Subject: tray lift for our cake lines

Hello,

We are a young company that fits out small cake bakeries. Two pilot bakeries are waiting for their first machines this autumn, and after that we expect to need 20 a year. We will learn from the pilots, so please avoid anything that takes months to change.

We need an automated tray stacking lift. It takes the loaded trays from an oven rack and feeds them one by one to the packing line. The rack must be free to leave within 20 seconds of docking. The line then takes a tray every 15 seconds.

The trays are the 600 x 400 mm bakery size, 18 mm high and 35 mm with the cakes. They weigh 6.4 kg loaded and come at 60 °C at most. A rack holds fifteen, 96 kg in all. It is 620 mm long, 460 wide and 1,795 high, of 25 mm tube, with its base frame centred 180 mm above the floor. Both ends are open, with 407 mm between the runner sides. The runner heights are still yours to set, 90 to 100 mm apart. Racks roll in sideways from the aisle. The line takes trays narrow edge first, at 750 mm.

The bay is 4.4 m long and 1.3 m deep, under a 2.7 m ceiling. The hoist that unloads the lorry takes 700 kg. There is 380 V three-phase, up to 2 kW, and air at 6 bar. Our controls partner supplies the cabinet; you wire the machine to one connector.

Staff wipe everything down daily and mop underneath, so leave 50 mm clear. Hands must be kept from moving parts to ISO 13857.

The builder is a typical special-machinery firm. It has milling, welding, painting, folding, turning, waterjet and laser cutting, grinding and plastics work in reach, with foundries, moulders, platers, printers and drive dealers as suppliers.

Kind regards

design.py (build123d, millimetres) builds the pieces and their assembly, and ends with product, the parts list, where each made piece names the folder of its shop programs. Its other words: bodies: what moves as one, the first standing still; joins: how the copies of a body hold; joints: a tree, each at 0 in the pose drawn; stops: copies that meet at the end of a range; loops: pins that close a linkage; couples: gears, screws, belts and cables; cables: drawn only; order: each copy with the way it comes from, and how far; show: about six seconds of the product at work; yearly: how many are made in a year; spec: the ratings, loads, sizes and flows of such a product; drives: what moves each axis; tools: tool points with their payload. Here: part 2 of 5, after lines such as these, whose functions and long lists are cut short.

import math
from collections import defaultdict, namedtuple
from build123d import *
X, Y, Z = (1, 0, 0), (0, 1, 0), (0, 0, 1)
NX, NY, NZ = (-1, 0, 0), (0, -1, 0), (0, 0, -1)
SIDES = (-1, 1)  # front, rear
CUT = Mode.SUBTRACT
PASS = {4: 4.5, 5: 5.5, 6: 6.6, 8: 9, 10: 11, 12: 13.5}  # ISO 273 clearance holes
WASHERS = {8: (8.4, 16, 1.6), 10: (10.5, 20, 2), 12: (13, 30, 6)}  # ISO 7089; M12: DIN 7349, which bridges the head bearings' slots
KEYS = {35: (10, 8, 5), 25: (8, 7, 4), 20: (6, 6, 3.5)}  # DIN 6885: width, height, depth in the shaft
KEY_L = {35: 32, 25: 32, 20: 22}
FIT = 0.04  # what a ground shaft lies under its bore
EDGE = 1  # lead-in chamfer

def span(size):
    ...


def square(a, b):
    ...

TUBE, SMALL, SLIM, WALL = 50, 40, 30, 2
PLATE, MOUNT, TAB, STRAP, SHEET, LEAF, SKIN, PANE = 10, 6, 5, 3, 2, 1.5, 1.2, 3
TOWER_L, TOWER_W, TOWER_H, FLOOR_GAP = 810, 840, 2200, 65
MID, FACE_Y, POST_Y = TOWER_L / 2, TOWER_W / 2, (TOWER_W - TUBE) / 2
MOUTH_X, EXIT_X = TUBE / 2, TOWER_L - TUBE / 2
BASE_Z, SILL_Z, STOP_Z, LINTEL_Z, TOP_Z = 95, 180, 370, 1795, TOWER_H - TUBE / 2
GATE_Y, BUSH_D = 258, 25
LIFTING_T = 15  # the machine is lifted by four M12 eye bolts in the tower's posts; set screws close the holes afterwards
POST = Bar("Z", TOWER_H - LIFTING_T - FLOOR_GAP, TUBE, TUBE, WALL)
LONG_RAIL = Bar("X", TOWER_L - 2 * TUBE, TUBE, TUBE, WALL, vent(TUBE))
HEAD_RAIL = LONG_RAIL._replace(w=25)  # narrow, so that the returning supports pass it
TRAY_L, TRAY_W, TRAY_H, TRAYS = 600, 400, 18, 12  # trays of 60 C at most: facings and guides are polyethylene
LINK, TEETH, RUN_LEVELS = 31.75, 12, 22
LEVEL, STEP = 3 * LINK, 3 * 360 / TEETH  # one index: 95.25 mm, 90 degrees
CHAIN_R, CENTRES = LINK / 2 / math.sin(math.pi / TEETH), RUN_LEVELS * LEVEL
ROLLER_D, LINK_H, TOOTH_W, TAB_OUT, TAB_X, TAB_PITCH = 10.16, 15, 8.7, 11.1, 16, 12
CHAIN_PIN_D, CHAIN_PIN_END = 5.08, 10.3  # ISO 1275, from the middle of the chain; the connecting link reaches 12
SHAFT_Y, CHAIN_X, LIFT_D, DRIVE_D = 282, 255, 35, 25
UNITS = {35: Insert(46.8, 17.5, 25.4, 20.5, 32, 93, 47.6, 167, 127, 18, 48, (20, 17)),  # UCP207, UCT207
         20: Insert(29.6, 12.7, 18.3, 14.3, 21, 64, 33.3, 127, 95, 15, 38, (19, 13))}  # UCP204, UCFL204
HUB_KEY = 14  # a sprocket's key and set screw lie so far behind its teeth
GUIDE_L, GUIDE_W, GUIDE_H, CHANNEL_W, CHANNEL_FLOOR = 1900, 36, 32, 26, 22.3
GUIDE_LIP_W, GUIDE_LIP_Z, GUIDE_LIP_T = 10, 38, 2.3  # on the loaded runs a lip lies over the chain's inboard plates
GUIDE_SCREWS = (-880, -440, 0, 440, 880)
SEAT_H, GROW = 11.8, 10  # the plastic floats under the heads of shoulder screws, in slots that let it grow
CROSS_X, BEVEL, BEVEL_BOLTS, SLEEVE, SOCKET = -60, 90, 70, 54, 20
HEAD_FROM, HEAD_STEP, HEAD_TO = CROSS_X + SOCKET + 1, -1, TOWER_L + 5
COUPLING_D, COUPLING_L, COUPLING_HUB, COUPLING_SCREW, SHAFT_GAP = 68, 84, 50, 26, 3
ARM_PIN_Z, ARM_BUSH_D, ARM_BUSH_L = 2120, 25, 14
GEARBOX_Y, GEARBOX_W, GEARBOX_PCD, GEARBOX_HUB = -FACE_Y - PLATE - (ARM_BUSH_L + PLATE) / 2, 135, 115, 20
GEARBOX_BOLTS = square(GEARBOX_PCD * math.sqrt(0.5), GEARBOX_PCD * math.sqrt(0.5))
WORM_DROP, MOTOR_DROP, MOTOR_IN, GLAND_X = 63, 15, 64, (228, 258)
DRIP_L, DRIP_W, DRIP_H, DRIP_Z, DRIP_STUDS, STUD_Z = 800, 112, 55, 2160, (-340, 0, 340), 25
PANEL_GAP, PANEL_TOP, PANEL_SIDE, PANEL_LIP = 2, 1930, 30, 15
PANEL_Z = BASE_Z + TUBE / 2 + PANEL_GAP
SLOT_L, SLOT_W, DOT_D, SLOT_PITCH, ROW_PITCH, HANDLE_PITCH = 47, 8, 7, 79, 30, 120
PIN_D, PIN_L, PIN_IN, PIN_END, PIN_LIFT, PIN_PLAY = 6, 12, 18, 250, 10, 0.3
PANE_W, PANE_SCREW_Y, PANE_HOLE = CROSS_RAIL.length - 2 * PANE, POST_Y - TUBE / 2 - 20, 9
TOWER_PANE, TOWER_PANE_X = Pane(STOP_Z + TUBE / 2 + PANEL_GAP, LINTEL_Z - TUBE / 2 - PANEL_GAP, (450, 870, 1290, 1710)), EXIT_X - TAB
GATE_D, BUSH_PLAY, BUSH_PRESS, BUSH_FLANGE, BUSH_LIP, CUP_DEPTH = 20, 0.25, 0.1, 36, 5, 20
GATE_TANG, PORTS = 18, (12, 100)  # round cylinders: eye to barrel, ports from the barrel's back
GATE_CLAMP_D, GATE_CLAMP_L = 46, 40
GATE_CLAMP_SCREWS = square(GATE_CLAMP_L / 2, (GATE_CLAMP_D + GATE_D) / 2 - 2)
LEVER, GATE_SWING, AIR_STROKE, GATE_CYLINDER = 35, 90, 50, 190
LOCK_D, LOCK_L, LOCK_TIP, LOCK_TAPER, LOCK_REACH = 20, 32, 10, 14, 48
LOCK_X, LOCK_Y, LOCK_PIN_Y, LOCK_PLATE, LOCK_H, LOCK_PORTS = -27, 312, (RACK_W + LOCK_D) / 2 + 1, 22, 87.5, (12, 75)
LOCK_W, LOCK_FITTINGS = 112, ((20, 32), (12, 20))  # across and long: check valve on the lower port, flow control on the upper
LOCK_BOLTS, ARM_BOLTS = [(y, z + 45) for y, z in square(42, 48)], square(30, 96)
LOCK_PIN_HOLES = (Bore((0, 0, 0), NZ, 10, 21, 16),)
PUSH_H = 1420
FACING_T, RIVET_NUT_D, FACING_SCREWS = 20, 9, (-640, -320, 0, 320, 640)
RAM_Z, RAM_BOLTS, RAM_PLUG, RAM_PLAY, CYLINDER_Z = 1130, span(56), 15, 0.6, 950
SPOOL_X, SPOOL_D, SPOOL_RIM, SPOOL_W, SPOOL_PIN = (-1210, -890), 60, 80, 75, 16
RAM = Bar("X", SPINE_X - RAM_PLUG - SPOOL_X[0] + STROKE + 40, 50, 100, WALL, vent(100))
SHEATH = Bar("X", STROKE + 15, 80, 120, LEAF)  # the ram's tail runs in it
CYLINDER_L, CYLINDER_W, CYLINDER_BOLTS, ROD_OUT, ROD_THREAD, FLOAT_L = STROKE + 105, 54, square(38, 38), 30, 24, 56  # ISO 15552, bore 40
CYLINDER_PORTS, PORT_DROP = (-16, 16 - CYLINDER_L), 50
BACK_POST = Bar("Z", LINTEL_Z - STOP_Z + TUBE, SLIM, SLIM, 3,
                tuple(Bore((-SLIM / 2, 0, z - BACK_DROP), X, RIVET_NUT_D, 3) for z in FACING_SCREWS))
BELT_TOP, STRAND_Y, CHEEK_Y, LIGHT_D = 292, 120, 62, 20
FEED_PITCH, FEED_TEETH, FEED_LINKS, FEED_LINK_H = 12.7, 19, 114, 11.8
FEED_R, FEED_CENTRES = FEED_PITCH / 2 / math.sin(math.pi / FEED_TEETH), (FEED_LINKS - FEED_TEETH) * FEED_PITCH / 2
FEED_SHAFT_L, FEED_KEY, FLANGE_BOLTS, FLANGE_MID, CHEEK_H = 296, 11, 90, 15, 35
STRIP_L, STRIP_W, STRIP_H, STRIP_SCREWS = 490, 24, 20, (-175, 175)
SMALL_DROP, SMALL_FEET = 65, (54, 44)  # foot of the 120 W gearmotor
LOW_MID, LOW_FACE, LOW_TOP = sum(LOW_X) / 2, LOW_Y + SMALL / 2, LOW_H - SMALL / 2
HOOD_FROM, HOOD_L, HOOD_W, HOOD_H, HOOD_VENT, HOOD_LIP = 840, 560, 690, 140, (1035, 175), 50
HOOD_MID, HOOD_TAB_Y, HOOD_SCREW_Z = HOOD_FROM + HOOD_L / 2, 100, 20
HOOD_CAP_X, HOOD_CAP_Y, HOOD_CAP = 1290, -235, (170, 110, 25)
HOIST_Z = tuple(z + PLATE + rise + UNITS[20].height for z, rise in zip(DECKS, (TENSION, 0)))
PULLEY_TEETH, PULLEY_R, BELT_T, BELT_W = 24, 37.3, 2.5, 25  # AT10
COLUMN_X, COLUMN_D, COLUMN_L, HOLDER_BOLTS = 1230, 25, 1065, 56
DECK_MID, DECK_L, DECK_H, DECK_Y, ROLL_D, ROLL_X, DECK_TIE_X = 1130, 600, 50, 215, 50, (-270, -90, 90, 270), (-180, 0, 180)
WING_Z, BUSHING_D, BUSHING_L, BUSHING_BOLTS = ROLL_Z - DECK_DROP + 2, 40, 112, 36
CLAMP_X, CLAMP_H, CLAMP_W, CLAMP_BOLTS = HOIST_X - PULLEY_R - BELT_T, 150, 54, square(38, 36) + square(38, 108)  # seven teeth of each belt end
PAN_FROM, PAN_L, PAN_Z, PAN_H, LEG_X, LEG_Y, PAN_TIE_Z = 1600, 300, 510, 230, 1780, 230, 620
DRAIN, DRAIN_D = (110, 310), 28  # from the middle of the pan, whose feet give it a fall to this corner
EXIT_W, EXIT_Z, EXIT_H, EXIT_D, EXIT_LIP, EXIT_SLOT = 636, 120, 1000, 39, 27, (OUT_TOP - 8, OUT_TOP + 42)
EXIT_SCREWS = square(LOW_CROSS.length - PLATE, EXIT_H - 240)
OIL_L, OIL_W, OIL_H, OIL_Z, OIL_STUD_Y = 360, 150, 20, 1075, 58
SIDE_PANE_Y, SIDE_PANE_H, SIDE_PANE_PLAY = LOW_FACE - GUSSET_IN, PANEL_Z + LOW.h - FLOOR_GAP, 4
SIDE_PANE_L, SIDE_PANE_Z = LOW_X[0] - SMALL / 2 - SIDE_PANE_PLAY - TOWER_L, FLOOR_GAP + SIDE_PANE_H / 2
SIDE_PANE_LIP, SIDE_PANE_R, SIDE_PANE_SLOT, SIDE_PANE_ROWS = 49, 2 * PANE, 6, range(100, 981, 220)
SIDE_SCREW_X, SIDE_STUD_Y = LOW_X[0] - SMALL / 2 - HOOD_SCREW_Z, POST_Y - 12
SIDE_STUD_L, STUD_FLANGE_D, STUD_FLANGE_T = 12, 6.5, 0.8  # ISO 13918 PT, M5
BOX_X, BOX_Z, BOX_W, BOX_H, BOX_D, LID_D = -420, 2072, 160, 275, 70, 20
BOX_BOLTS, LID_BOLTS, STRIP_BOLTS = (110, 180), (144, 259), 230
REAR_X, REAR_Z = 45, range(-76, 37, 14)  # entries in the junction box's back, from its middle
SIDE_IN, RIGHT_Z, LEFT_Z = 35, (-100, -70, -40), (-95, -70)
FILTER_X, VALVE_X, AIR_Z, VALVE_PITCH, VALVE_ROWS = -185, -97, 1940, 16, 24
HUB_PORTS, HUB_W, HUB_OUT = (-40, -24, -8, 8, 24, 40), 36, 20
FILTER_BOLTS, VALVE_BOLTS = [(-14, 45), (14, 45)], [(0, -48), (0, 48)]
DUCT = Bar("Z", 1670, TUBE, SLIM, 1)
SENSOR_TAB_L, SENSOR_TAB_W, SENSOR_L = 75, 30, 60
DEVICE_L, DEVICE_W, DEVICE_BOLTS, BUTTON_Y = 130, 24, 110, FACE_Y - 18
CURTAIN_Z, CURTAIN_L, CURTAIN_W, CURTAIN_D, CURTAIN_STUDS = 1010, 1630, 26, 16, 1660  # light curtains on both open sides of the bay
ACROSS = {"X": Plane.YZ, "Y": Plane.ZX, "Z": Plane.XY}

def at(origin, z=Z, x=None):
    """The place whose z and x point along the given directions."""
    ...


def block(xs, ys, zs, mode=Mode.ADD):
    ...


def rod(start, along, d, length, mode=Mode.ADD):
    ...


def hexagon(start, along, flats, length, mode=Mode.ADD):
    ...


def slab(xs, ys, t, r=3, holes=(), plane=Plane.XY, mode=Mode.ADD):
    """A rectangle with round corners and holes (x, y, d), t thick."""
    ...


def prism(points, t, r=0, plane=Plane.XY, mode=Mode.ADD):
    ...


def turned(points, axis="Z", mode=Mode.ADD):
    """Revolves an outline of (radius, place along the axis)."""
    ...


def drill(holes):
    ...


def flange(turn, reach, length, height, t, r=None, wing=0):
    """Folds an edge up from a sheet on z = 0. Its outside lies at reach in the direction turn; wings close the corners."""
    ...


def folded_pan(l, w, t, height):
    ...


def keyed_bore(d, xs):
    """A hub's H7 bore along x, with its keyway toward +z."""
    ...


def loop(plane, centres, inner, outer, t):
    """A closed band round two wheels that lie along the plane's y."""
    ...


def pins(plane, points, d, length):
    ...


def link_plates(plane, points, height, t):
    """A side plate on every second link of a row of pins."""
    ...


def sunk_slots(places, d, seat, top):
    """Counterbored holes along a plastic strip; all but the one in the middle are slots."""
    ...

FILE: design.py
def make_drip_pan():
    with BuildPart() as part:
        folded_pan(DRIP_W, DRIP_L, SKIN, DRIP_H)  # the corners are welded oil-tight; drawn without the beads
        for y in DRIP_STUDS:
            rod((DRIP_W / 2, y, STUD_Z), NX, PASS[8], SKIN, CUT)
    return part.part


def make_hood():
    """Drawn on its top, open side up."""
    with BuildPart() as part:
        folded_pan(HOOD_L, HOOD_W, SKIN, HOOD_H)  # the corners are welded; drawn without the beads
        with BuildSketch():
            with Locations((HOOD_VENT[0] - HOOD_MID, HOOD_VENT[1])):
                with GridLocations(15, 15, 11, 11):
                    Circle(DOT_D / 2)
        extrude(amount=SKIN, mode=CUT)
        slab(span(HOOD_CAP[0] - 10), span(HOOD_CAP[1] - 10), SKIN, 5, plane=Plane((HOOD_CAP_X - HOOD_MID, -HOOD_CAP_Y, 0)), mode=CUT)
        for s in SIDES:
            rod((-HOOD_L / 2, s * HOOD_TAB_Y, HOOD_H - HOOD_SCREW_Z), X, PASS[6], HOOD_L, CUT)
    return part.part


def make_hood_cap():
    """The raised cover beside the hood's vent, drawn on its top."""
    with BuildPart() as part:
        folded_pan(*HOOD_CAP[:2], SKIN, HOOD_CAP[2])  # the corners are welded; drawn without the beads
    return part.part


def make_exit_guard():
    """Closes the station's end but for the trays' slot; y is up, and cables pass the short upper lip."""
    middle = EXIT_Z + EXIT_H / 2
    with BuildPart() as part:
        block(span(EXIT_W - 4 * SKIN), span(EXIT_H - 4 * SKIN), (0, SKIN))
        for turn in (0, 180):
            flange(turn, EXIT_W / 2, EXIT_H - 4 * SKIN, EXIT_D, SKIN)
        flange(90, EXIT_H / 2, EXIT_W - 4 * SKIN, EXIT_LIP, SKIN)
        slab(span(2 * DECK_Y), [z - middle for z in EXIT_SLOT], SKIN, 6, mode=CUT)
        for x, y in EXIT_SCREWS:
            rod((x, y, 0), Z, PASS[6], SKIN, CUT)
    return part.part


def make_front_side_pane():
    """Its lip lies on the tower's post, at x = 0, and y is up; the slots take up the error between the two frames, and let it grow."""
    rows = [z - SIDE_PANE_Z for z in SIDE_PANE_ROWS]
    with BuildPart() as part:
        block((SIDE_PANE_R + PANE, SIDE_PANE_L), span(SIDE_PANE_H), (0, PANE))
        flange(180, 0, SIDE_PANE_H, SIDE_PANE_LIP, PANE, SIDE_PANE_R)
        fillet(part.edges().filter_by(Axis.Z).group_by(Axis.X)[-1] + part.edges().filter_by(Axis.X).group_by(Axis.Z)[-1], 5)
        for plane, reach in ((Plane.XY, SIDE_SCREW_X - TOWER_L), (Plane.ZY, SIDE_STUD_Y - SIDE_PANE_Y)):
            with BuildSketch(plane):
                with Locations(*((reach, y) for y in rows)):
                    SlotCenterToCenter(SIDE_PANE_SLOT, PANE_HOLE)
            extrude(amount=PANE, both=True, mode=CUT)
    return part.part


def make_rear_side_pane():
    front = make_front_side_pane()
    with BuildPart() as part:
        mirror(front, about=Plane.XZ)
    return part.part


def make_oil_tray():
    """Hangs under the station's gearmotor by its tall end, which straddles the motor's shelf."""
    stud = LOW_TOP - OIL_Z
    with BuildPart() as part:
        block(span(OIL_L - 4 * SKIN), span(OIL_W - 4 * SKIN), (0, SKIN))  # the corners are welded oil-tight
        for turn, height in ((0, stud + 14), (180, OIL_H)):
            flange(turn, OIL_L / 2, OIL_W - 4 * SKIN, height, SKIN, wing=SKIN - 0.3)
            flange(turn + 90, OIL_W / 2, OIL_L - 4 * SKIN, OIL_H, SKIN, wing=SKIN - 0.3)
        slab(span(84), (stud - 20, stud + 20), OIL_L, plane=Plane.YZ, mode=CUT)
        for s in SIDES:
            rod((OIL_L / 2, s * OIL_STUD_Y, stud), NX, PASS[8], SKIN, CUT)
    return part.part


def make_outfeed_pan():
    width = 2 * (LOW_FACE - LEAF)
    with BuildPart() as part:
        block(span(PAN_L - 4 * LEAF), span(width), (0, LEAF))
        for turn in (0, 180):
            flange(turn, PAN_L / 2, width, PAN_H, LEAF)
        rod((*DRAIN, 0), Z, DRAIN_D, LEAF, CUT)
    return part.part


# ======== Routed and turned pieces
def make_chain_guide():
    with BuildPart() as part:
        block(span(GUIDE_L), span(GUIDE_W), (0, GUIDE_H))
        block(span(GUIDE_L), span(CHANNEL_W), (CHANNEL_FLOOR, GUIDE_H), CUT)
        sunk_slots(GUIDE_SCREWS, 8, SEAT_H, GUIDE_H)
    return part.part


def make_lipped_guide():
    """The lip keeps the chain in its channel."""
    wall, top = CHANNEL_W / 2, GUIDE_LIP_Z + GUIDE_LIP_T
    with BuildPart() as part:
        block(span(GUIDE_L), span(GUIDE_W), (0, GUIDE_H))
        block(span(GUIDE_L), (wall - GUIDE_LIP_W, GUIDE_W / 2), (GUIDE_H, top))
        block(span(GUIDE_L), span(CHANNEL_W), (CHANNEL_FLOOR, GUIDE_LIP_Z), CUT)
        chamfer(part.edges().filter_by(Axis.Y).group_by(Axis.Z)[-1], EDGE)
        sunk_slots(GUIDE_SCREWS, 8, SEAT_H, top)
    return part.part


def make_wear_strip():
    with BuildPart() as part:
        block(span(STRIP_L), span(STRIP_W), (0, STRIP_H))
        sunk_slots(STRIP_SCREWS, 8, SEAT_H, STRIP_H)
    return part.part


def make_facing():
    with BuildPart() as part:
        block(span(PUSH_H), span(SLIM), (0, FACING_T))
        sunk_slots(FACING_SCREWS, 8, SEAT_H, FACING_T)
    return part.part


def bush(depth):
    """Flanged bush through both walls of a rail, whose top is z = 0; bored so deep from the flange."""
    r, bore, floor = (BUSH_D + BUSH_PRESS) / 2, (GATE_D + BUSH_PLAY) / 2, BUSH_LIP - depth
    with BuildPart() as part:
        turned([(0, -TUBE), (r - EDGE, -TUBE), (r, EDGE - TUBE), (r, 0), (BUSH_FLANGE / 2, 0), (BUSH_FLANGE / 2, BUSH_LIP), (0, BUSH_LIP)])
        turned([(0, floor), (bore, floor), (bore, BUSH_LIP - EDGE), (bore + EDGE, BUSH_LIP), (0, BUSH_LIP)], mode=CUT)
    return part.part


def make_gate_bush():
    return bush(TUBE + BUSH_LIP)


def make_gate_cup():
    return bush(CUP_DEPTH)


def make_ram_roller():
    """The ram runs on its tread, between its flanges."""
    bore, rim, end, groove = (SPOOL_PIN + BUSH_PLAY) / 2, SPOOL_RIM / 2, SPOOL_W / 2, (RAM.w + RAM_PLAY) / 2
    half = [(bore, end), (rim - EDGE, end), (rim, end - EDGE), (rim, groove), (SPOOL_D / 2, groove)]
    with BuildPart() as part:
        turned([*half, *((r, -z) for r, z in half[::-1])])
    return part.part


def make_lock_pin():
    r = LOCK_D / 2
    with BuildPart() as part:
        turned([(0, 0), (r - EDGE, 0), (r, -EDGE), (r, LOCK_TAPER - LOCK_L), (LOCK_TIP / 2, -LOCK_L), (0, -LOCK_L)])
        drill(LOCK_PIN_HOLES)
    return part.part


# ======== Standard parts
FLATS = {5: 8, 6: 10, 8: 13, 10: 16, 12: 18, 16: 24}


def shank(d, length):
    turned([(0, 0), (d / 2, 0), (d / 2, 0.6 - length), (d / 2 - 0.6, -length), (0, -length)])


def cap_screw(d, length):
    with BuildPart() as part:
        shank(d, length)
        rod((0, 0, 0), Z, {4: 7, 5: 8.5, 6: 10, 8: 13}[d], d)
        hexagon((0, 0, d), NZ, {4: 3, 5: 4, 6: 5, 8: 6}[d], 0.55 * d, CUT)
    return part.part


def button_screw(d, length):
    r, h = {5: 9.5, 6: 10.5}[d] / 2, 0.55 * d
    with BuildPart() as part:
        turned([(0, -length), (d / 2, -length), (d / 2, 0), (r, 0), (0.9 * r, 0.4 * h), (0.5 * r, h), (0, h)])
        hexagon((0, 0, h), NZ, d - 2, 0.7 * h, CUT)
    return part.part


def hex_bolt(d, length):
    with BuildPart() as part:
        shank(d, length)
        hexagon((0, 0, 0), Z, FLATS[d], {8: 5.3, 10: 6.4, 12: 7.5}[d])
    return part.part


def set_screw(d, length):
    with BuildPart() as part:
        shank(d, length)
        hexagon((0, 0, 0), NZ, d / 2, 0.4 * length, CUT)
    return part.part


def nut(d, height):
    with BuildPart() as part:
        hexagon((0, 0, 0), Z, FLATS[d], height)
        rod((0, 0, 0), Z, d, height, CUT)
    return part.part


def ring(bore, outside, t):
    with BuildPart() as part:
        turned([(bore / 2, 0), (outside / 2, 0), (outside / 2, t), (bore / 2, t)])
    return part.part


def washer(d):
    return ring(*WASHERS[d])


def make_pane_collar():
    """The screw clamps it to the tab, and the pane floats under its flange."""
    with BuildPart() as part:
        turned([(2.6, 0), (3.5, 0), (3.5, PANE + 0.1), (8, PANE + 0.1), (8, PANE + 1), (2.6, PANE + 1)])
    return part.part


def make_arm_bush():
    """Rubber bonded between two steel sleeves; the wide bore lets it find its place before the bolt is drawn."""
    r, end = ARM_BUSH_D / 2 + 0.02, ARM_BUSH_L / 2
    half = [(r, PLATE / 2), (r - 1, PLATE / 2), (r - 1, PLATE / 2 - 1), (8.5, PLATE / 2 - 1), (8.5, end), (6, end)]
    with BuildPart() as part:
        turned([*half, *((x, -z) for x, z in half[::-1])])  # as one solid
    return part.part


def make_sheath_plug():
    with BuildPart() as part:
        slab(span(SHEATH.w), span(SHEATH.h), 4, 2 * LEAF)
        slab(span(SHEATH.w - 2 * LEAF), span(SHEATH.h - 2 * LEAF), -15, LEAF)
        slab(span(SHEATH.w - 8), span(SHEATH.h - 8), -15, 2, mode=CUT)
    return part.part


def make_rivet_nut():
    with BuildPart() as part:
        turned([(3, 0), (RIVET_NUT_D / 2, 0), (RIVET_NUT_D / 2, -12), (3, -12)])  # without its thin rim and the bulge behind the wall
    return part.part


def stud(d, length):
    with BuildPart() as part:
        shank(d, length)
    return part.part


def make_panel_pin():
    with BuildPart() as part:
        shank(PIN_D, PIN_L)
        rod((0, 0, 0), NZ, 2 * PIN_D, PANEL_GAP / 2)  # flange
    return part.part


def make_pane_stud():
    with BuildPart() as part:
        shank(5, SIDE_STUD_L)
        rod((0, 0, 0), NZ, STUD_FLANGE_D, STUD_FLANGE_T)
    return part.part


def key(d):
    """DIN 6885 A, as it lies in a shaft along x."""
    w, h, sunk = KEYS[d]
    with BuildPart() as part:
        with BuildSketch(Plane.XY.offset(d / 2 - sunk)):
            SlotOverall(KEY_L[d], w)
        extrude(amount=h)
    return part.part


def shoulder_screw(d, length):
    """With the thread d; its shoulder stands on z = 0."""
    shoulder, head, height, key_size, threaded = {6: (8, 13, 5.5, 4, 9), 8: (10, 16, 7, 5, 13), 12: (16, 24, 11, 8, 18)}[d]
    with BuildPart() as part:
        shank(d, threaded)
        rod((0, 0, 0), Z, shoulder - FIT, length)
        rod((0, 0, length), Z, head, height)
        hexagon((0, 0, length + height), NZ, key_size, 4, CUT)
    return part.part


def make_foot():
    with BuildPart() as part:
        turned([(0, 0), (20, 0), (20, 6), (12, 16), (8, 16), (8, 90), (0, 90)])
        hexagon((0, 0, 16), Z, 19, 9)
    return part.part


def make_eye_bolt():
    with BuildPart() as part:
        shank(8, 13)
        rod((0, 0, 0), Z, 20, 6)
        with Locations(at((0, 0, 19), Y)):
            Torus(14, 4)
    return part.part


def make_handle():
    with BuildPart() as part:
        with BuildLine(Plane.YZ) as bow:
            FilletPolyline((-HANDLE_PITCH / 2, 0), (-HANDLE_PITCH / 2, 36), (HANDLE_PITCH / 2, 36), (HANDLE_PITCH / 2, 0), radius=20)
        with BuildSketch():
            with Locations((0, -HANDLE_PITCH / 2)):
                Circle(6)
        sweep(path=bow.line)
        for y in span(HANDLE_PITCH):
            rod((0, y, 0), Z, 17, 4)
            rod((0, y, 0), Z, 6, 13, CUT)
    return part.part


# ======== Bearings, chains and wheels; their axis is x
def insert_ring(d):
    u = UNITS[d]
    with BuildPart() as part:
        rod((-u.back, 0, 0), X, u.ring, u.back + u.front)
        rod((-u.width / 5, 0, 0), X, u.ring + 14, u.width * 0.4)  # the row of balls
        rod((-u.back, 0, 0), X, d, u.back + u.front, CUT)
        rod((u.screw, 0, 0), Z, 6, u.ring, CUT)
    return part.part


def race(u):
    rod((-50, 0, 0), X, u.ring + 0.2, 100, CUT)
    rod((-u.width / 5 - 0.05, 0, 0), X, u.ring + 14.1, u.width * 0.4 + 0.1, CUT)


def pillow_block(d):
    u = UNITS[d]
    with BuildPart() as part:
        with BuildSketch(Plane.XY.offset(-u.height)):
            RectangleRounded(u.sole, u.length, 10)
            with GridLocations(0, u.bolts, 1, 2):
                SlotOverall(*u.slot, rotation=90, mode=CUT)
        extrude(amount=u.foot)
        rod((-u.width / 2, 0, 0), X, u.body, u.width)
        block(span(u.width - 4), span(u.body - 4), (u.foot - u.height, 0))
        rod((0, 0, u.body / 2 - 1), Z, 7, 9)  # grease nipple
        race(u)
    return part.part


def make_take_up():
    u = UNITS[LIFT_D]
    with BuildPart() as part:
        rod((-u.width / 2, 0, 0), X, 88, u.width)
        block(span(28), span(102), span(64))
        slab(span(64), (0, 78), 28, 6, plane=Plane.YZ.offset(-14))
        for s in SIDES:
            block(span(12), (s * 44.5, s * 60), span(70), CUT)
        race(u)
        rod((0, 0, 78), NZ, 12, 20, CUT)
    return part.part


def make_flange_bearing():
    u = UNITS[LIGHT_D]
    with BuildPart() as part:
        prism([(-72, 0), (0, -33), (72, 0), (0, 33)], 11, 11.5, Plane.YZ.offset(-FLANGE_MID))
        rod((-FLANGE_MID, 0, 0), X, 58, FLANGE_MID + u.width / 2)
        for y in span(FLANGE_BOLTS):
            rod((-FLANGE_MID, y, 0), X, 12, 11, CUT)
        race(u)
    return part.part


def teeth(count, radius, roller, tip, width, first):
    """A sprocket's plate: round seats with flanks that open at 25 degrees."""
    seat, lean = roller / 2 + 0.07, math.radians(25)
    u, v = -seat * math.sin(lean), seat * math.cos(lean)
    with BuildSketch(Plane.YZ) as plate:
        Circle(tip / 2)
        with PolarLocations(radius, count, first):
            Circle(seat, mode=CUT)
            Polygon((u, -v), (u + 15, -v - 15 * math.tan(lean)), (u + 15, v + 15 * math.tan(lean)), (u, v), align=None, mode=CUT)
    extrude(plate.sketch, width / 2, both=True)


def make_lift_sprocket():
    with BuildPart() as part:
        teeth(TEETH, CHAIN_R, ROLLER_D, 134, TOOTH_W, 180 / TEETH)
        rod((0, 0, 0), NX, 60, 32)
        keyed_bore(LIFT_D, (-32, 5))
        rod((-HUB_KEY, 0, 0), Y, 8, 30, CUT)
    return part.part


def on_wheel(degrees, z=0):
    return CHAIN_R * math.cos(math.radians(degrees)), z + CHAIN_R * math.sin(math.radians(degrees))


def make_lift_chain():
    """The inboard plates of one endless chain. Its rollers, outboard plates and attachments are the runs and wraps, which move."""
    up = [(CHAIN_R, (k + 0.5) * LINK - CENTRES / 2) for k in range(3 * RUN_LEVELS)] + [on_wheel(a, CENTRES / 2) for a in range(15, 180, 30)]
    row = up + [(-y, -z) for y, z in up]
    with BuildPart() as part:
        loop(Plane.YZ.offset(-6.8), CENTRES, CHAIN_R - LINK_H / 2, CHAIN_R + LINK_H / 2, 2.4)  # inner plates as one band
        link_plates(Plane.YZ.offset(-8.8), row, LINK_H - 1, 2)
        pins(Plane.YZ.offset(-CHAIN_PIN_END), row, CHAIN_PIN_D, 2)
    return part.part


def attachment():
    """A2 tab with two M5 nuts that the chain's maker presses in, about the middle of its link."""
    with BuildPart() as part:
        prism([(6, 0), (9, 0), (9, TAB_OUT - 2), (24, TAB_OUT - 2), (24, TAB_OUT), (6, TAB_OUT)], 24, plane=Plane.XY.offset(-12))
        for z in span(TAB_PITCH):
            rod((TAB_X, TAB_OUT, z), NY, 9, 6)
            rod((TAB_X, 0, z), Y, 5, TAB_OUT, CUT)
    return part.part


RUN_TABS = [Pos(0, 0, (k - (RUN_LEVELS - 1) / 2) * LEVEL) for k in range(RUN_LEVELS)]
WRAP_TABS = [Rot(s * STEP / 2, 0, 0) * Pos(0, CHAIN_R, 0) for s in SIDES]


def make_chain_run():
    count, tab = 3 * RUN_LEVELS - 1, attachment()
    row = [(0, (k - (count - 1) / 2) * LINK) for k in range(count)]
    with BuildPart() as part:
        with BuildSketch(Plane.YZ.offset(4.5)):
            SlotCenterToCenter((count - 1) * LINK, LINK_H, rotation=90)
        extrude(amount=2.3)
        pins(Plane.YZ.offset(-4.3), row, ROLLER_D, 8.8)
        link_plates(Plane.YZ.offset(6.8), row, LINK_H - 1, 2)
        pins(Plane.YZ.offset(CHAIN_PIN_END), row, CHAIN_PIN_D, -4)
        with Locations(*RUN_TABS):
            add(tab)
    return part.part


def make_chain_wrap():
    row, tab = [on_wheel(a) for a in range(-60, 61, 30)], attachment()
    with BuildPart() as part:
        turned([(CHAIN_R - LINK_H / 2, 4.5), (CHAIN_R + LINK_H / 2, 4.5), (CHAIN_R + LINK_H / 2, 6.8), (CHAIN_R - LINK_H / 2, 6.8)], "X")
        block((0, 10), (-80, 22), span(160), CUT)
        pins(Plane.YZ.offset(-4.3), row, ROLLER_D, 8.8)
        with Locations(*WRAP_TABS):
            add(tab)
    return part.part


def make_conveyor_sprocket():
    with BuildPart() as part:
        teeth(FEED_TEETH, FEED_R, 8.51, 82, 7.2, 90)
        rod((0, 0, 0), X, 60, 24.4)
        keyed_bore(LIGHT_D, (-4, 25))
        rod((HUB_KEY, 0, 0), Y, 8, 30, CUT)
    return part.part


def make_conveyor_chain():
    """Its wheels lie along z."""
    half, row = FEED_LINKS // 2, []
    for k in range(half):
        s = k * FEED_PITCH - FEED_CENTRES
        turn = max(s, 0) / FEED_PITCH * 2 * math.pi / FEED_TEETH
        row.append((FEED_R * math.cos(turn), FEED_CENTRES / 2 + min(s, 0) + FEED_R * math.sin(turn)))
    row += [(-y, -z) for y, z in row]
    with BuildPart() as part:
        for x in (-5.3, 3.7):
            loop(Plane.YZ.offset(x), FEED_CENTRES, FEED_R - FEED_LINK_H / 2, FEED_R + FEED_LINK_H / 2, 1.6)  # side plates as bands
        pins(Plane.YZ.offset(-3.7), row, 8.51, 7.4)
    return part.part


def make_pulley():
    with BuildPart() as part:
        with BuildSketch(Plane.YZ):
            Circle(PULLEY_R)
            with PolarLocations(PULLEY_R, PULLEY_TEETH):
                Polygon((-2.5, -2.5), (1, -4), (1, 4), (-2.5, 2.5), align=None, mode=CUT)
        extrude(amount=14, both=True)
        for x in (-16, 14):
            rod((x, 0, 0), X, 82, 2)
        rod((-16, 0, 0), NX, 48, 16)
        keyed_bore(LIGHT_D, (-32, 16))
        rod((-24, 0, 0), Y, 8, 24, CUT)
    return part.part


def make_belt():
    with BuildPart() as part:
        loop(Plane.YZ.offset(-BELT_W / 2), HOIST_Z[1] - HOIST_Z[0], PULLEY_R, PULLEY_R + BELT_T, BELT_W)  # teeth left off
    return part.part


def make_belt_clamp():
    with BuildPart() as part:
        slab(span(CLAMP_W), span(CLAMP_H - 10), BELT_T + 8, 2, [(x, y, PASS[6]) for x, y in CLAMP_BOLTS])
        block(span(BELT_W + 1), span(CLAMP_H), (0, BELT_T), CUT)
    return part.part

def make_disc_coupling():
    """Two keyed hubs with a pack of steel discs between them: stiff in torsion, and it bends by a degree."""
    end, hub, rim = COUPLING_L / 2, COUPLING_HUB / 2, COUPLING_D / 2
    half = [(0, end), (hub, end), (hub, SHAFT_GAP + 9), (rim, SHAFT_GAP + 9), (rim, SHAFT_GAP), (rim - 3, SHAFT_GAP)]
    with BuildPart() as part:
        turned([*half, *((r, -x) for r, x in half[::-1])], "X")  # as one solid
        keyed_bore(DRIVE_D, span(COUPLING_L))
        for s in SIDES:
            rod((s * COUPLING_SCREW, 0, 0), Y, 8, hub, CUT)
    return part.part


def coupling_half(tapped):
    """Half of a rigid clamp coupling: the tapped one lies below the slit, its cap above."""
    outside, length, s = GATE_CLAMP_D, GATE_CLAMP_L, -1 if tapped else 1
    with BuildPart() as part:
        rod((-length / 2, 0, 0), X, outside, length)
        rod((-length / 2, 0, 0), X, GATE_D, length, CUT)
        block(span(length), span(outside), (s * 0.75, -s * outside), CUT)
        for x, y in GATE_CLAMP_SCREWS:
            rod((x, y, -outside), Z, 6 if tapped else PASS[6], 2 * outside, CUT)
            if not tapped:
                rod((x, y, 8), Z, 10.5, outside, CUT)
    return part.part


# ======== Drives
def make_bevel_box():
    """Through sleeve along y, output toward +x."""
    with BuildPart() as part:
        Box(BEVEL, BEVEL, BEVEL)
        fillet(part.edges().filter_by(Axis.Y).group_by(Axis.Z)[-1].sort_by(Axis.X)[0], 42)
        rod((0, -SLEEVE + 2, 0), Y, 72, 2 * SLEEVE - 4)
        rod((0, 0, 0), X, 72, 56)
        rod((0, -40, 0), Y, 74, 80, CUT)
        rod((0, 0, 0), X, 70, 41, CUT)
        rod((0, -SLEEVE, 0), Y, 36.1, 2 * SLEEVE, CUT)
        rod((0, 0, 0), X, 38.1, 60, CUT)
        for x, y in square(BEVEL_BOLTS, BEVEL_BOLTS):
            rod((x, y, -BEVEL / 2), Z, 8, 14, CUT)
    return part.part


def make_bevel_sleeve():
    with BuildPart() as part:
        turned([(0, -SLEEVE), (18, -SLEEVE), (18, 22), (21.6, 22), (32.6, 33), (28, 39.9), (18, 39.9), (18, SLEEVE), (0, SLEEVE)], "X")  # teeth as their pitch cone
        keyed_bore(DRIVE_D, span(2 * SLEEVE))
    return part.part


def make_bevel_output():
    end = HEAD_STEP - CROSS_X - 0.5
    with BuildPart() as part:
        turned([(0, 22), (21.6, 22), (32.6, 33), (28, 40.9), (19, 40.9), (19, end), (0, end)], "X")  # teeth as their pitch cone
        keyed_bore(DRIVE_D, (SOCKET, end))
    return part.part


def make_gearbox():
    """Helical-worm housing; the origin is where the hollow shaft's axis meets its mounting face."""
    worm, motor = (-MOTOR_IN, -WORM_DROP), (-MOTOR_IN, -MOTOR_DROP)
    with BuildPart() as part:
        prism([(-68, 86), (-68, -112), (104, -112), (104, 40), (70, 52), (70, 86)], 108, 14, Plane.XZ.offset(8))
        fillet(part.faces().sort_by(Axis.Y)[0].edges(), 8)
        slab((-62, 100), (-142, -100), 108, 5, plane=Plane.XZ.offset(8))  # foot
        for xs in ((-48, -10), (14, 86)):
            slab(xs, (-128, -74), 12, 8, plane=Plane.XZ.offset(106), mode=CUT)
        slab((-100, -24), (-160, -132), 170, 10, plane=Plane.YZ.offset(-66), mode=CUT)
        turned([(0, 0), (67, 0), (67, -128), (62, -GEARBOX_W), (40, -GEARBOX_W), (38, -128), (0, -128)], "Y")
        for x in range(-45, 46, 18):
            slab((x - 3, x + 3), (80, 91), 88, 2, plane=Plane.XZ.offset(16))  # cooling ribs
        for z in range(-14, 63, 19):
            slab((-71, -60), (z - 3, z + 3), 88, 2, plane=Plane.XZ.offset(16))
        prism([(-7, -56), (-7, -116), (-30, -130), (-30, -140), (34, -140), (34, -130), (11, -116), (11, -56)], 12, 2, Plane.XZ.offset(112))  # rib from the boss to the foot
        for x, z in GEARBOX_BOLTS:
            rod((x * 0.9, -GEARBOX_W, z * 0.9), Y, 6.8, 12, CUT)  # the outer flange's holes
        rod((-74, *worm), X, 62, 8)
        rod((100, *motor), X, 124, 14)
        hexagon((84, -114, -45), NY, 14, 8)  # oil plug
        rod((0, 0, 0), NY, 45.1, GEARBOX_W, CUT)
        rod((0, 20 - MOTOR_IN, 0), NY, 104, 40, CUT)
        rod((-60, *worm), X, 34.1, 140, CUT)
        rod((72, *worm), X, 76, 26, CUT)
        rod((72, *motor), X, 30, 42, CUT)
        for x, z in GEARBOX_BOLTS:
            rod((x, 0, z), NY, 8, 18, CUT)
    return part.part


def make_gearbox_wheel():
    """Bronze wheel on the hollow shaft, along x from the mounting face. It is gripped between friction cones, and slips in a jam."""
    end = GEARBOX_W + 8
    with BuildPart() as part:
        rod((-GEARBOX_HUB - 9, 0, 0), X, 45, end + GEARBOX_HUB + 9)
        rod((MOTOR_IN - 19.9, 0, 0), X, 55, 39.8)  # shoulders for the tapered roller bearings
        rod((MOTOR_IN - 14, 0, 0), X, 95, 28)  # teeth as their pitch circle
        turned([(0, end - 14), (34, end - 14), (34, end - 12), (28, end - 10), (28, end - 2), (0, end - 2)], "X")  # the limiter's disc springs and ring nut
        keyed_bore(DRIVE_D, (-GEARBOX_HUB - 9, end))
        rod((-GEARBOX_HUB, 0, 0), NY, 8, 23, CUT)
    return part.part


def make_gearbox_worm():
    with BuildPart() as part:
        turned([(0, -59.9), (17, -59.9), (17, -46), (15, -46), (15, 50), (17, 50), (17, 74), (35.5, 74), (35.5, 96), (0, 96)], "X")  # thread and teeth left off
    return part.part


def make_lift_motor():
    """Finned frame with the stator, and the cowl over brake, fan and encoder; x as on the gearbox."""
    with BuildPart() as part:
        with BuildSketch(Plane.YZ.offset(130)):
            Circle(60)
            with PolarLocations(63, 24, 7.5):
                Rectangle(14, 4)
        extrude(amount=170)
        turned([(0, 114), (70, 114), (70, 130), (0, 130)], "X")
        turned([(0, 300), (71, 300), (71, 425), (58, 440), (0, 440)], "X")
        block((190, 285), (-72, -55), span(90))
        with Locations(Rot(45, 0, 0)):
            block((136, 186), span(34), (58, 72))  # pad of the rating plate
        turned([(0, 114), (10.05, 114), (10.05, 140), (36, 140), (36, 290), (10.05, 290), (10.05, 310), (69, 310), (69, 424), (57, 438), (0, 438)], "X", CUT)
        for z in range(-36, 37, 12):
            block((436, 441), span(76), (z - 3, z + 3), CUT)  # air inlet
    return part.part


def make_lift_rotor():
    with BuildPart() as part:
        turned([(0, 74), (12, 74), (12, 98), (10, 98), (10, 160), (35.6, 160), (35.6, 270), (10, 270), (10, 318), (42, 318), (42, 324), (10, 324),
                (10, 362), (60, 362), (60, 380), (6, 380), (6, 420), (0, 420)], "X")  # pinion, cage, brake disc and fan
    return part.part


def make_lift_brake():
    with BuildPart() as part:
        turned([(11, 310), (52, 310), (52, 356), (11, 356), (11, 324.2), (44, 324.2), (44, 317.8), (11, 317.8)], "X")
    return part.part


def make_lift_encoder():
    with BuildPart() as part:
        turned([(6.05, 392), (29, 392), (29, 438), (0, 438), (0, 421), (6.05, 421)], "X")
    return part.part


def make_terminal_box():
    with BuildPart() as part:
        slab((180, 296), (-72, 46), 46, 12, plane=Plane.XZ.offset(72))
        fillet(part.faces().sort_by(Axis.Y)[0].edges(), 8)
        slab((178, 298), (-74, 48), 4, 13, plane=Plane.XZ.offset(100))  # rim of the lid
        pins(Plane.XZ.offset(112), [(238 + x, z - 13) for x, z in square(90, 92)], 8, 8)  # the lid's screws
        for x in GLAND_X:
            hexagon((x, -87, -72), NZ, 22, 16)
    return part.part


def small_gearmotor(length):
    """120 W worm gearmotor with its hollow shaft along y and its motor toward -x."""
    with BuildPart() as part:
        slab(span(90), (-SMALL_DROP, 40), 60, 10, plane=Plane.XZ.offset(-30))
        rod((0, -34, 0), Y, 70, 68)
        rod((-45, 0, -30), NX, 90, 20)
        with BuildSketch(Plane.YZ.offset(-65)):
            with Locations((0, -30)):
                Circle(46)
                with PolarLocations(48, 16):
                    Rectangle(10, 3)
        extrude(amount=-110)
        rod((-175, 0, -30), NX, 108, length - 175)
        block((-160, -90), span(60), (-108, -70))  # terminal box
        rod((0, -34, 0), Y, 32.1, 68, CUT)
        rod((0, -10.1, 0), Y, 52, 20.2, CUT)
        for x, y in square(*SMALL_FEET):
            rod((x, y, -SMALL_DROP), Z, 6, 13, CUT)
    return part.part


def make_small_output():
    with BuildPart() as part:
        rod((-35, 0, 0), X, 32, 70)
        rod((-10, 0, 0), X, 50, 20)
        keyed_bore(LIGHT_D, span(70))
    return part.part


def make_roller_axle():
    with BuildPart() as part:
        rod((-DECK_Y - 16, 0, 0), X, 12, 2 * DECK_Y + 32)
        rod((-DECK_Y, 0, 0), X, 17, 2 * DECK_Y)
    return part.part


def make_roller_motor():
    with BuildPart() as part:
        add(make_roller_axle())
        rod((-20, 0, 0), X, 44, 210)
    return part.part


def make_roller():
    r, end = ROLL_D / 2, DECK_Y - 3
    with BuildPart() as part:
        turned([(8.55, -end), (r, -end), (r, end), (8.55, end), (8.55, end - 14), (r - 1.5, end - 14), (r - 1.5, 14 - end), (8.55, 14 - end)], "X")
    return part.part


# ======== Guides and air
def make_push_barrel():
    """The origin is the middle of its front face; under each end hangs a flow control with a piloted check valve."""
    with BuildPart() as part:
        slab(span(CYLINDER_W - 4), span(CYLINDER_W - 4), -CYLINDER_L, 10, plane=Plane.YZ)
        for x in (-33, -CYLINDER_L):
            slab(span(CYLINDER_W), span(CYLINDER_W), 33, 5, plane=Plane.YZ.offset(x))
        rod((0, 0, 0), X, 35, 20)
        for x in CYLINDER_PORTS:
            rod((x, 0, -CYLINDER_W / 2), NZ, 20, 32)
        rod((-40, 0, 0), NX, 40, CYLINDER_L - 80, CUT)
        rod((20, 0, 0), NX, 16.1, 60, CUT)
        for y, z in CYLINDER_BOLTS:
            rod((0, y, z), NX, 6, 16, CUT)
    return part.part


def make_push_rod():
    back = 40 - CYLINDER_L
    with BuildPart() as part:
        turned([(0, back), (19.95, back), (19.95, back + 25), (8, back + 25), (8, ROD_OUT), (6, ROD_OUT), (6, ROD_OUT + ROD_THREAD), (0, ROD_OUT + ROD_THREAD)], "X")
    return part.part


def make_floating_joint():
    """Lets the piston rod lie 1 mm and 5 degrees off the ram's line; its stud points to -z."""
    with BuildPart() as part:
        shank(12, ROD_THREAD)
        rod((0, 0, 0), Z, 32, 32)  # as one solid
        hexagon((0, 0, 32), Z, 19, FLOAT_L - 32)
        rod((0, 0, FLOAT_L), NZ, 12, 22, CUT)
    return part.part


def barrel(start):
    """Round cylinder of 32 bore along x, 112 long, with a G1/8 flow control on +z at each end."""
    turned([(0, start), (18.5, start), (18.5, start + 24), (17, start + 24), (17, start + 88), (18.5, start + 88), (18.5, start + 112), (0, start + 112)], "X")
    for x in PORTS:
        rod((start + x, 0, 17), Z, 12, 20)
    rod((start + 112, 0, 0), X, 24, 14)
    rod((start + 24, 0, 0), X, 32, AIR_STROKE + 14, CUT)
    rod((start + 24, 0, 0), X, 12.1, 110, CUT)


def make_gate_barrel():
    """The origin is its rear eye."""
    with BuildPart() as part:
        slab((-11, 22), span(22), 15.6, 10, [(0, 0, 10)], Plane.XY.offset(-7.8))
        barrel(GATE_TANG)
    return part.part


def make_gate_rod():
    """Drawn in, with its rod eye; x as on the barrel."""
    with BuildPart() as part:
        rod((GATE_TANG + 24, 0, 0), X, 31.9, 14)
        rod((GATE_TANG + 24, 0, 0), X, 12, 120)
        rod((GATE_CYLINDER - 36, 0, 0), X, 15, 28)
        rod((GATE_CYLINDER, 0, -7.8), Z, 26, 15.6)
        rod((GATE_CYLINDER, 0, -7.8), Z, 10, 15.6, CUT)
    return part.part


def make_lock_barrel():
    """Guided cylinder that works downward; its flow controls face +y. A piloted check valve in the lower one keeps the pin up when the air is vented."""
    with BuildPart() as part:
        slab(span(48), span(LOCK_W), LOCK_H, 4, [(0, y, 20.05) for y in span(78)])
        rod((0, 0, 12), Z, 32, AIR_STROKE + 15, CUT)
        rod((0, 0, 0), Z, 16.1, 12, CUT)
        for z, fitting in zip(LOCK_PORTS, LOCK_FITTINGS):
            rod((0, LOCK_W / 2, z), Y, *fitting)
        rod((0, LOCK_W / 2 + 14, LOCK_PORTS[0]), Z, 4, LOCK_PORTS[1] - LOCK_PORTS[0])  # pilot pipe
        for s in SIDES:
            for y, z in LOCK_BOLTS:
                rod((s * 24, y, z), (-s, 0, 0), 8, 16, CUT)
    return part.part


def make_lock_rod():
    with BuildPart() as part:
        slab(span(44), span(110), 12, 4, [(x, y, 8) for x, y in ARM_BOLTS], Plane.XY.offset(-LOCK_PLATE))
        pins(Plane.XY.offset(12 - LOCK_PLATE), [(0, y) for y in span(78)], 20, 95)
        turned([(0, 12 - LOCK_PLATE), (8, 12 - LOCK_PLATE), (8, 62), (15.95, 62), (15.95, 77), (0, 77)])
    return part.part


def make_column():
    with BuildPart() as part:
        rod((0, 0, 0), Z, COLUMN_D, COLUMN_L)
        chamfer(part.edges().filter_by(GeomType.CIRCLE), EDGE)
        rod((0, 0, 0), Z, 10, 22, CUT)
    return part.part


def make_bushing():
    with BuildPart() as part:
        slab(span(50), span(50), 8, 4, [(x, y, PASS[5]) for x, y in square(BUSHING_BOLTS, BUSHING_BOLTS)])
        rod((0, 0, 0), Z, BUSHING_D, BUSHING_L)
        rod((0, 0, 0), Z, COLUMN_D + FIT, BUSHING_L, CUT)
    return part.part


def shaft_holder(d, bolts):
    with BuildPart() as part:
        slab(span(2 * d + 20), span(22), 0.4 * d, 10, [(x, 0, 7) for x in span(bolts)])
        rod((0, 0, 0), Z, d + 15, d)
        rod((0, 0, 0), Z, d + FIT, d, CUT)
        rod((0, 0, d - 6), Y, 6, d, CUT)
    return part.part


def make_stop_collar():
    """Its buffer ring faces -z."""
    with BuildPart() as part:
        turned([(COLUMN_D / 2 + 0.02, 0), (18, 0), (18, 5), (20, 5), (20, 21), (COLUMN_D / 2 + 0.02, 21)])
        rod((0, 0, 13), NX, 8, 20, CUT)
    return part.part


# ======== Electrics; each stands on z = 0
def make_junction_box():
    with BuildPart() as part:
        slab(span(BOX_W), span(BOX_H), BOX_D, 10)
        slab(span(BOX_W - 6), span(BOX_H - 6), BOX_D, 7, plane=Plane.XY.offset(6), mode=CUT)
        for x, y in square(*LID_BOLTS):
            rod((x, y, 6), Z, 13, BOX_D - 6)
            rod((x, y, BOX_D), NZ, 4, 14, CUT)
        for x, y in square(*BOX_BOLTS):
            rod((x, y, 0), Z, PASS[5], 6, CUT)
        for y in span(STRIP_BOLTS):
            rod((0, y, 6), NZ, 4, 5.5, CUT)
        for y in REAR_Z:
            rod((REAR_X, y, 0), Z, 11, 6, CUT)
        for s, heights, d in ((1, RIGHT_Z, 13), (-1, LEFT_Z, 16)):
            for y in heights:
                rod((s * BOX_W / 2, y, SIDE_IN), (s, 0, 0), d + 7, 14)  # gland
                rod((s * (BOX_W / 2 - 3), y, SIDE_IN), (s, 0, 0), d, 17, CUT)
    return part.part


def make_box_lid():
    with BuildPart() as part:
        slab(span(BOX_W), span(BOX_H), LID_D, 10)
        fillet(part.faces().sort_by(Axis.Z)[-1].edges(), 3)
        slab(span(BOX_W - 30), span(BOX_H - 6), LID_D - 3, mode=CUT)
        with Locations(*((x, y, LID_D) for x, y in square(*LID_BOLTS))):
            CounterBoreHole(PASS[4] / 2, 4, LID_D - 6, LID_D)
    return part.part


def make_grommet():
    with BuildPart() as part:
        turned([(4, -1.5), (5.5, -1.5), (6.2, 0), (5.5, 0), (5.5, 6), (6.5, 6), (6.5, 7.5), (4, 7.5)])
    return part.part


def make_duct_guard():
    with BuildPart() as part:
        slab(span(DUCT.w), span(DUCT.h), 3, 2 * DUCT.wall)
        slab(span(DUCT.w - 2 * DUCT.wall), span(DUCT.h - 2 * DUCT.wall), -10, DUCT.wall)
        slab(span(DUCT.w - 7), span(DUCT.h - 7), 13, 2, plane=Plane.XY.offset(-10), mode=CUT)
    return part.part


def make_earth_lug():
    with BuildPart() as part:
        slab((-7, 16), span(14), 1, 6, [(0, 0, 8.4)])
        block((12, 24), span(7), (0, 7))
    return part.part


def make_terminals():
    with BuildPart() as part:
        slab(span(35), span(STRIP_BOLTS + 16), 1.5, 1, [(0, y, PASS[4]) for y in span(STRIP_BOLTS)])  # EN 60715 rail
        with Locations((0, 0, 23)):
            with GridLocations(0, 8, 1, 27):
                Box(36, 7.6, 44)
    return part.part


def make_filter():
    with BuildPart() as part:
        slab(span(44), (-20, 54), 6, 3, [(x, y, PASS[5]) for x, y in FILTER_BOLTS])
        slab(span(40), span(40), 48, 5)
        rod((0, -20, 28), NY, 34, 45)  # bowl
        rod((0, 20, 30), Y, 18, 50)  # knob
        rod((0, 0, 48), Z, 32, 14)  # gauge
        rod((-30, 0, 28), X, 14, 60)  # G1/4 fittings
    return part.part


def make_valve_block():
    with BuildPart() as part:
        slab(span(84), span(110), 6, 3, [(x, y, PASS[5]) for x, y in VALVE_BOLTS])
        block(span(84), span(80), (6, 36))
        with Locations((0, 0, 44)):
            with GridLocations(VALVE_PITCH, 0, 5, 1):
                Box(15, 76, 16)
        pins(Plane.XY.offset(52), [(k * VALVE_PITCH, y) for k in range(-2, 3) for y in span(VALVE_ROWS)], 11, 10)
    return part.part


def make_sensor():
    """M12 barrel that looks toward +z; its cable leaves at z = 0."""
    with BuildPart() as part:
        turned([(0, 0), (4, 0), (5, 6), (6, 6), (6, SENSOR_L - 2), (5, SENSOR_L - 2), (5, SENSOR_L), (0, SENSOR_L)])
    return part.part


def device_base(width):
    slab(span(DEVICE_BOLTS + 16), span(width), 6, 6, [(x, 0, PASS[5]) for x in span(DEVICE_BOLTS)])


def make_sensor_hub():
    with BuildPart() as part:
        device_base(24)
        slab(span(96), span(24), 30, 4)
        for x in HUB_PORTS:
            rod((x, -HUB_W / 2, HUB_OUT), Y, 13, HUB_W)  # keyed M12 sockets
    return part.part


def make_start_valve():
    with BuildPart() as part:
        device_base(36)
        slab(span(60), span(40), 50, 4)
        slab(span(30), span(22), 80, 3)  # coil
        rod((-40, 0, 27), X, 14, 80)  # G1/4 fittings
    return part.part


def make_curtain():
    """It looks toward +z, through a window along x."""
    with BuildPart() as part:
        slab(span(CURTAIN_STUDS + 22), span(CURTAIN_W), STRAP, 4, [(x, 0, PASS[8]) for x in span(CURTAIN_STUDS)])
        slab(span(CURTAIN_L), span(CURTAIN_W), CURTAIN_D)
        slab(span(CURTAIN_L - 30), span(10), -1, plane=Plane.XY.offset(CURTAIN_D), mode=CUT)
    return part.part


def make_stop_box():
    with BuildPart() as part:
        device_base(36)
        slab(span(72), span(68), 52, 8)
    return part.part


def make_stop_button():
    with BuildPart() as part:
        turned([(0, 0), (14, 0), (14, 14), (20, 16), (20, 24), (12, 29), (0, 30)])
    return part.part


def make_inlet():
    with BuildPart() as part:
        device_base(36)
        slab(span(94), span(43), 60, 5)
    return part.part


# ======== The work
def make_tray():
    with BuildPart() as part:
        slab(span(TRAY_L), span(TRAY_W), TRAY_H, 12)
        slab(span(TRAY_L - 5), span(TRAY_W - 5), TRAY_H, 10, plane=Plane.XY.offset(1), mode=CUT)
    return part.part


def make_cakes():
    with BuildPart() as cake:
        turned([(0, 0), (21, 0), (21, 20), (16, 27), (0, 27)])
    with BuildPart() as part:
        with GridLocations(66, 60, 9, 6):
            add(cake.part)
    return part.part


# ======== Where each copy stands, in the order of assembly
PLACES, BODIES, JOINS, JOINTS, COUPLES, LOOPS, DRIVES, STOPS = defaultdict(list), defaultdict(list, frame=[]), [], [], [], [], [], []
BENCHES = [[]]  # the order, and the steps of a group while it is built aside


def place(name, *spots, body="frame"):
    copies = [f"{name}-{len(PLACES[name]) + k + 1}" for k in range(len(spots))]
    PLACES[name] += spots
    BODIES[body] += copies
    return copies


def put(copies, way, travel=150):
    """way: the direction that the copies come from, or a list of moves outward."""
    if isinstance(way, list):
        BENCHES[-1].append({"put": copies, "path": way})
    else:
        BENCHES[-1].append({"put": copies, "from": way, "travel": travel} if way else {"put": copies})


def fit(name, spot, way, travel=150, body="frame"):
    copies = place(name, spot, body=body)
    put(copies, way, travel)
    return copies[0]


def weld(name, spot, to, way, travel=150, body="frame"):
    """TIG welded to each copy in to."""
    copy = fit(name, spot, way, travel, body)
    JOINS.extend([copy, other, "weld"] for other in to)
    return copy


def axis_of(spot):
    return tuple(round(v, 4) + 0 for v in spot.z_axis.direction)


def along(way, distance):
    return tuple(distance * v for v in way)


def fasten(name, spots, body="frame", travel=30, then=()):
    """Screws or nuts that all go on along one axis; then: the rest of their way out."""
    way = axis_of(spots[0])
    put(place(name, *spots, body=body), [along(way, travel), *then] if then else way, travel)


def bolt(name, d, spots, **way):
    """Bolts or nuts, each on its washer."""
    fasten(f"Washer M{d}", spots, **way)
    fasten(name, [spot * Pos(0, 0, WASHERS[d][2]) for spot in spots], **way)


def capped(name, bar, lid, spot, to, way, travel=150, body="frame", ends=SIDES):
    """A tube whose open ends are welded shut."""
    tube = weld(name, spot, to, way, travel, body)
    for e in ends:
        end = spot * ACROSS[bar.axis].location * Rot(90 - 90 * e, 0, 0) * Pos(0, 0, bar.length / 2)
        weld(lid, end, [tube], NX if bar is BACK_POST else axis_of(end), 60, body)
    return tube


def pattern(spot, points, z):
    return [spot * Pos(x, y, z) for x, y in points]


def begin():
    BENCHES.append([])


def bring(name, way, travel=150):
    steps = BENCHES.pop()
    BENCHES[-1].append({"group": name, "steps": steps})
    put(["@" + name], way, travel)


def joint(name, kind, origin, axis, limits=None, on="frame", **more):
    JOINTS.append({"name": name, "type": kind, "on": on, "moves": name, "at": tuple(origin), "axis": axis, **({"range": limits} if limits else {}), **more})


def couple(follows, drive, ratio, between, **how):
    COUPLES.append({"follows": follows, "drive": drive, "ratio": ratio, "between": between, **how})


def drive(name, by, rated, peak, speed, **more):
    DRIVES.append({"joint": name, "by": by, "rated": rated, "peak": peak, "speed": speed, **more})


def out(s):
    return (0, s, 0)


def outward(x, y, z, s):
    """The place whose x points to the front or to the rear."""
    return Pos(x, y, z) * Rot(0, 0, 90 * s)


def keys(spot, chosen, body):
    for d, x in chosen:
        fit(KEY_NAMES[d], spot * Pos(x, 0, 0), Z, 10, body)


def bearing(name, d, spot, body, way, travel=150):
    put(place(name, spot) + place(name + " ring", spot, body=body), way, travel)
    fasten("Grub screw", [spot * Pos(UNITS[d].screw, 0, (d - FIT) / 2 + 6)], body, 10)


def hub_screw(d, spot, x, body):
    fasten("Hub screw", [spot * at((x, (d - FIT) / 2 + 12, 0), Y)], body, 25)


def wheel(name, d, spot, screw_x, body, way, travel=150):
    copy = fit(name, spot, way, travel, body)
    hub_screw(d, spot, screw_x, body)
    return copy


def gate_coupling(spot, shafts, body):
    up = axis_of(spot)
    half = fit("Gate coupling", spot, along(up, -1), 30, body)
    fit("Gate coupling cap", spot, up, 60, body)
    fasten("Cap screw M6x20", pattern(spot, GATE_CLAMP_SCREWS, 8), body)
    JOINS.extend([half, shaft, "clamp"] for shaft in shafts)


KEY_NAMES = {35: "Sprocket key", 25: "Drive key", 20: "Small key"}
NAMES = {-1: "front", 1: "rear"}
OVER_HEAD, INTO_PORTAL = (0, 0, 2400), (-400, 0, 0)
SENSORS, DEVICES, FEET = {}, {}, []


def sensor_tab(name, spot, reach, to, way, body="frame"):
    weld("Sensor tab", spot, [to], way, body=body)
    SENSORS[name] = (spot, spot * Pos(0, 0, reach - SENSOR_L))


def sensor(name, body="frame"):
    """Screwed in until its gap is right, and locked by the nut."""
    tab, spot = SENSORS[name]
    kind = {"level": "Level sensor", "platform up": "Level sensor", "platform down": "Level sensor", "tall guard": "Guard switch", "low guard": "Guard switch",
            "exit beam": "Safety beam"}.get(name[0] if isinstance(name, tuple) else name, "Photocell")
    fit(kind, spot, axis_of(spot), 60, body)
    fasten("Sensor nut", [tab * Pos(0, 0, TAB)], body, 50)


def device_plate(name, spot, to):
    weld("Device plate", spot, [to], axis_of(spot))
    DEVICES[name] = spot * Pos(0, 0, PLATE)


def foot_plate(name, x, y, to):
    weld(name, Pos(x, y, FLOOR_GAP - PLATE), [to], NZ, 30)
    FEET.append((x, y))


def panel_pins(panel, mid, face, s, to):
    for e, post in zip(SIDES, to):
        for z in (PIN_END, panel.h - PIN_END):
            weld("Panel pin", at((mid + e * (panel.w / 2 + PANEL_GAP), s * (face - PIN_IN), PANEL_Z + z), (e, 0, 0)), [post], out(s))


# ---- Tower weldment
corners = [(x, s) for x in (MOUTH_X, EXIT_X) for s in SIDES]
posts = dict(zip(corners, place("Post", *(Pos(x, s * POST_Y, FLOOR_GAP + POST.length / 2) for x, s in corners))))
put(list(posts.values()), None)
for (x, s), post in posts.items():
    weld("Lifting plate", Pos(x, s * POST_Y, TOWER_H - LIFTING_T), [post], Z)
    foot_plate("Foot plate", x, s * POST_Y, post)
long_rails = {(s, z): weld(name, Pos(MID, s * (FACE_Y - rail.w / 2), z), [posts[MOUTH_X, s], posts[EXIT_X, s]], out(s))
              for s in SIDES for name, rail, z in (("Long rail", LONG_RAIL, BASE_Z), ("Head rail", HEAD_RAIL, TOP_Z))}
for s in SIDES:
    weld("Upper guard", at((MID, s * (FACE_Y - HEAD_RAIL.w), PANEL_TOP), out(-s), (s, 0, 0)), [posts[MOUTH_X, s], posts[EXIT_X, s], long_rails[s, TOP_Z]], out(-s))
rails = {(x, z): weld("Gate rail" if x == MOUTH_X and z in (SILL_Z, LINTEL_Z) else "Cross rail", Pos(x, 0, z), [posts[x, s] for s in SIDES], way)
         for x, way, more in ((MOUTH_X, NX, ()), (EXIT_X, X, (STOP_Z,))) for z in (BASE_Z, SILL_Z, *more, LINTEL_Z, TOP_Z)}
weld("Upper exit guard", at((TOWER_PANE_X, 0, 0), X), [rails[EXIT_X, LINTEL_Z], rails[EXIT_X, TOP_Z], *(posts[EXIT_X, s] for s in SIDES)], X)
risers, GUIDES = {}, []
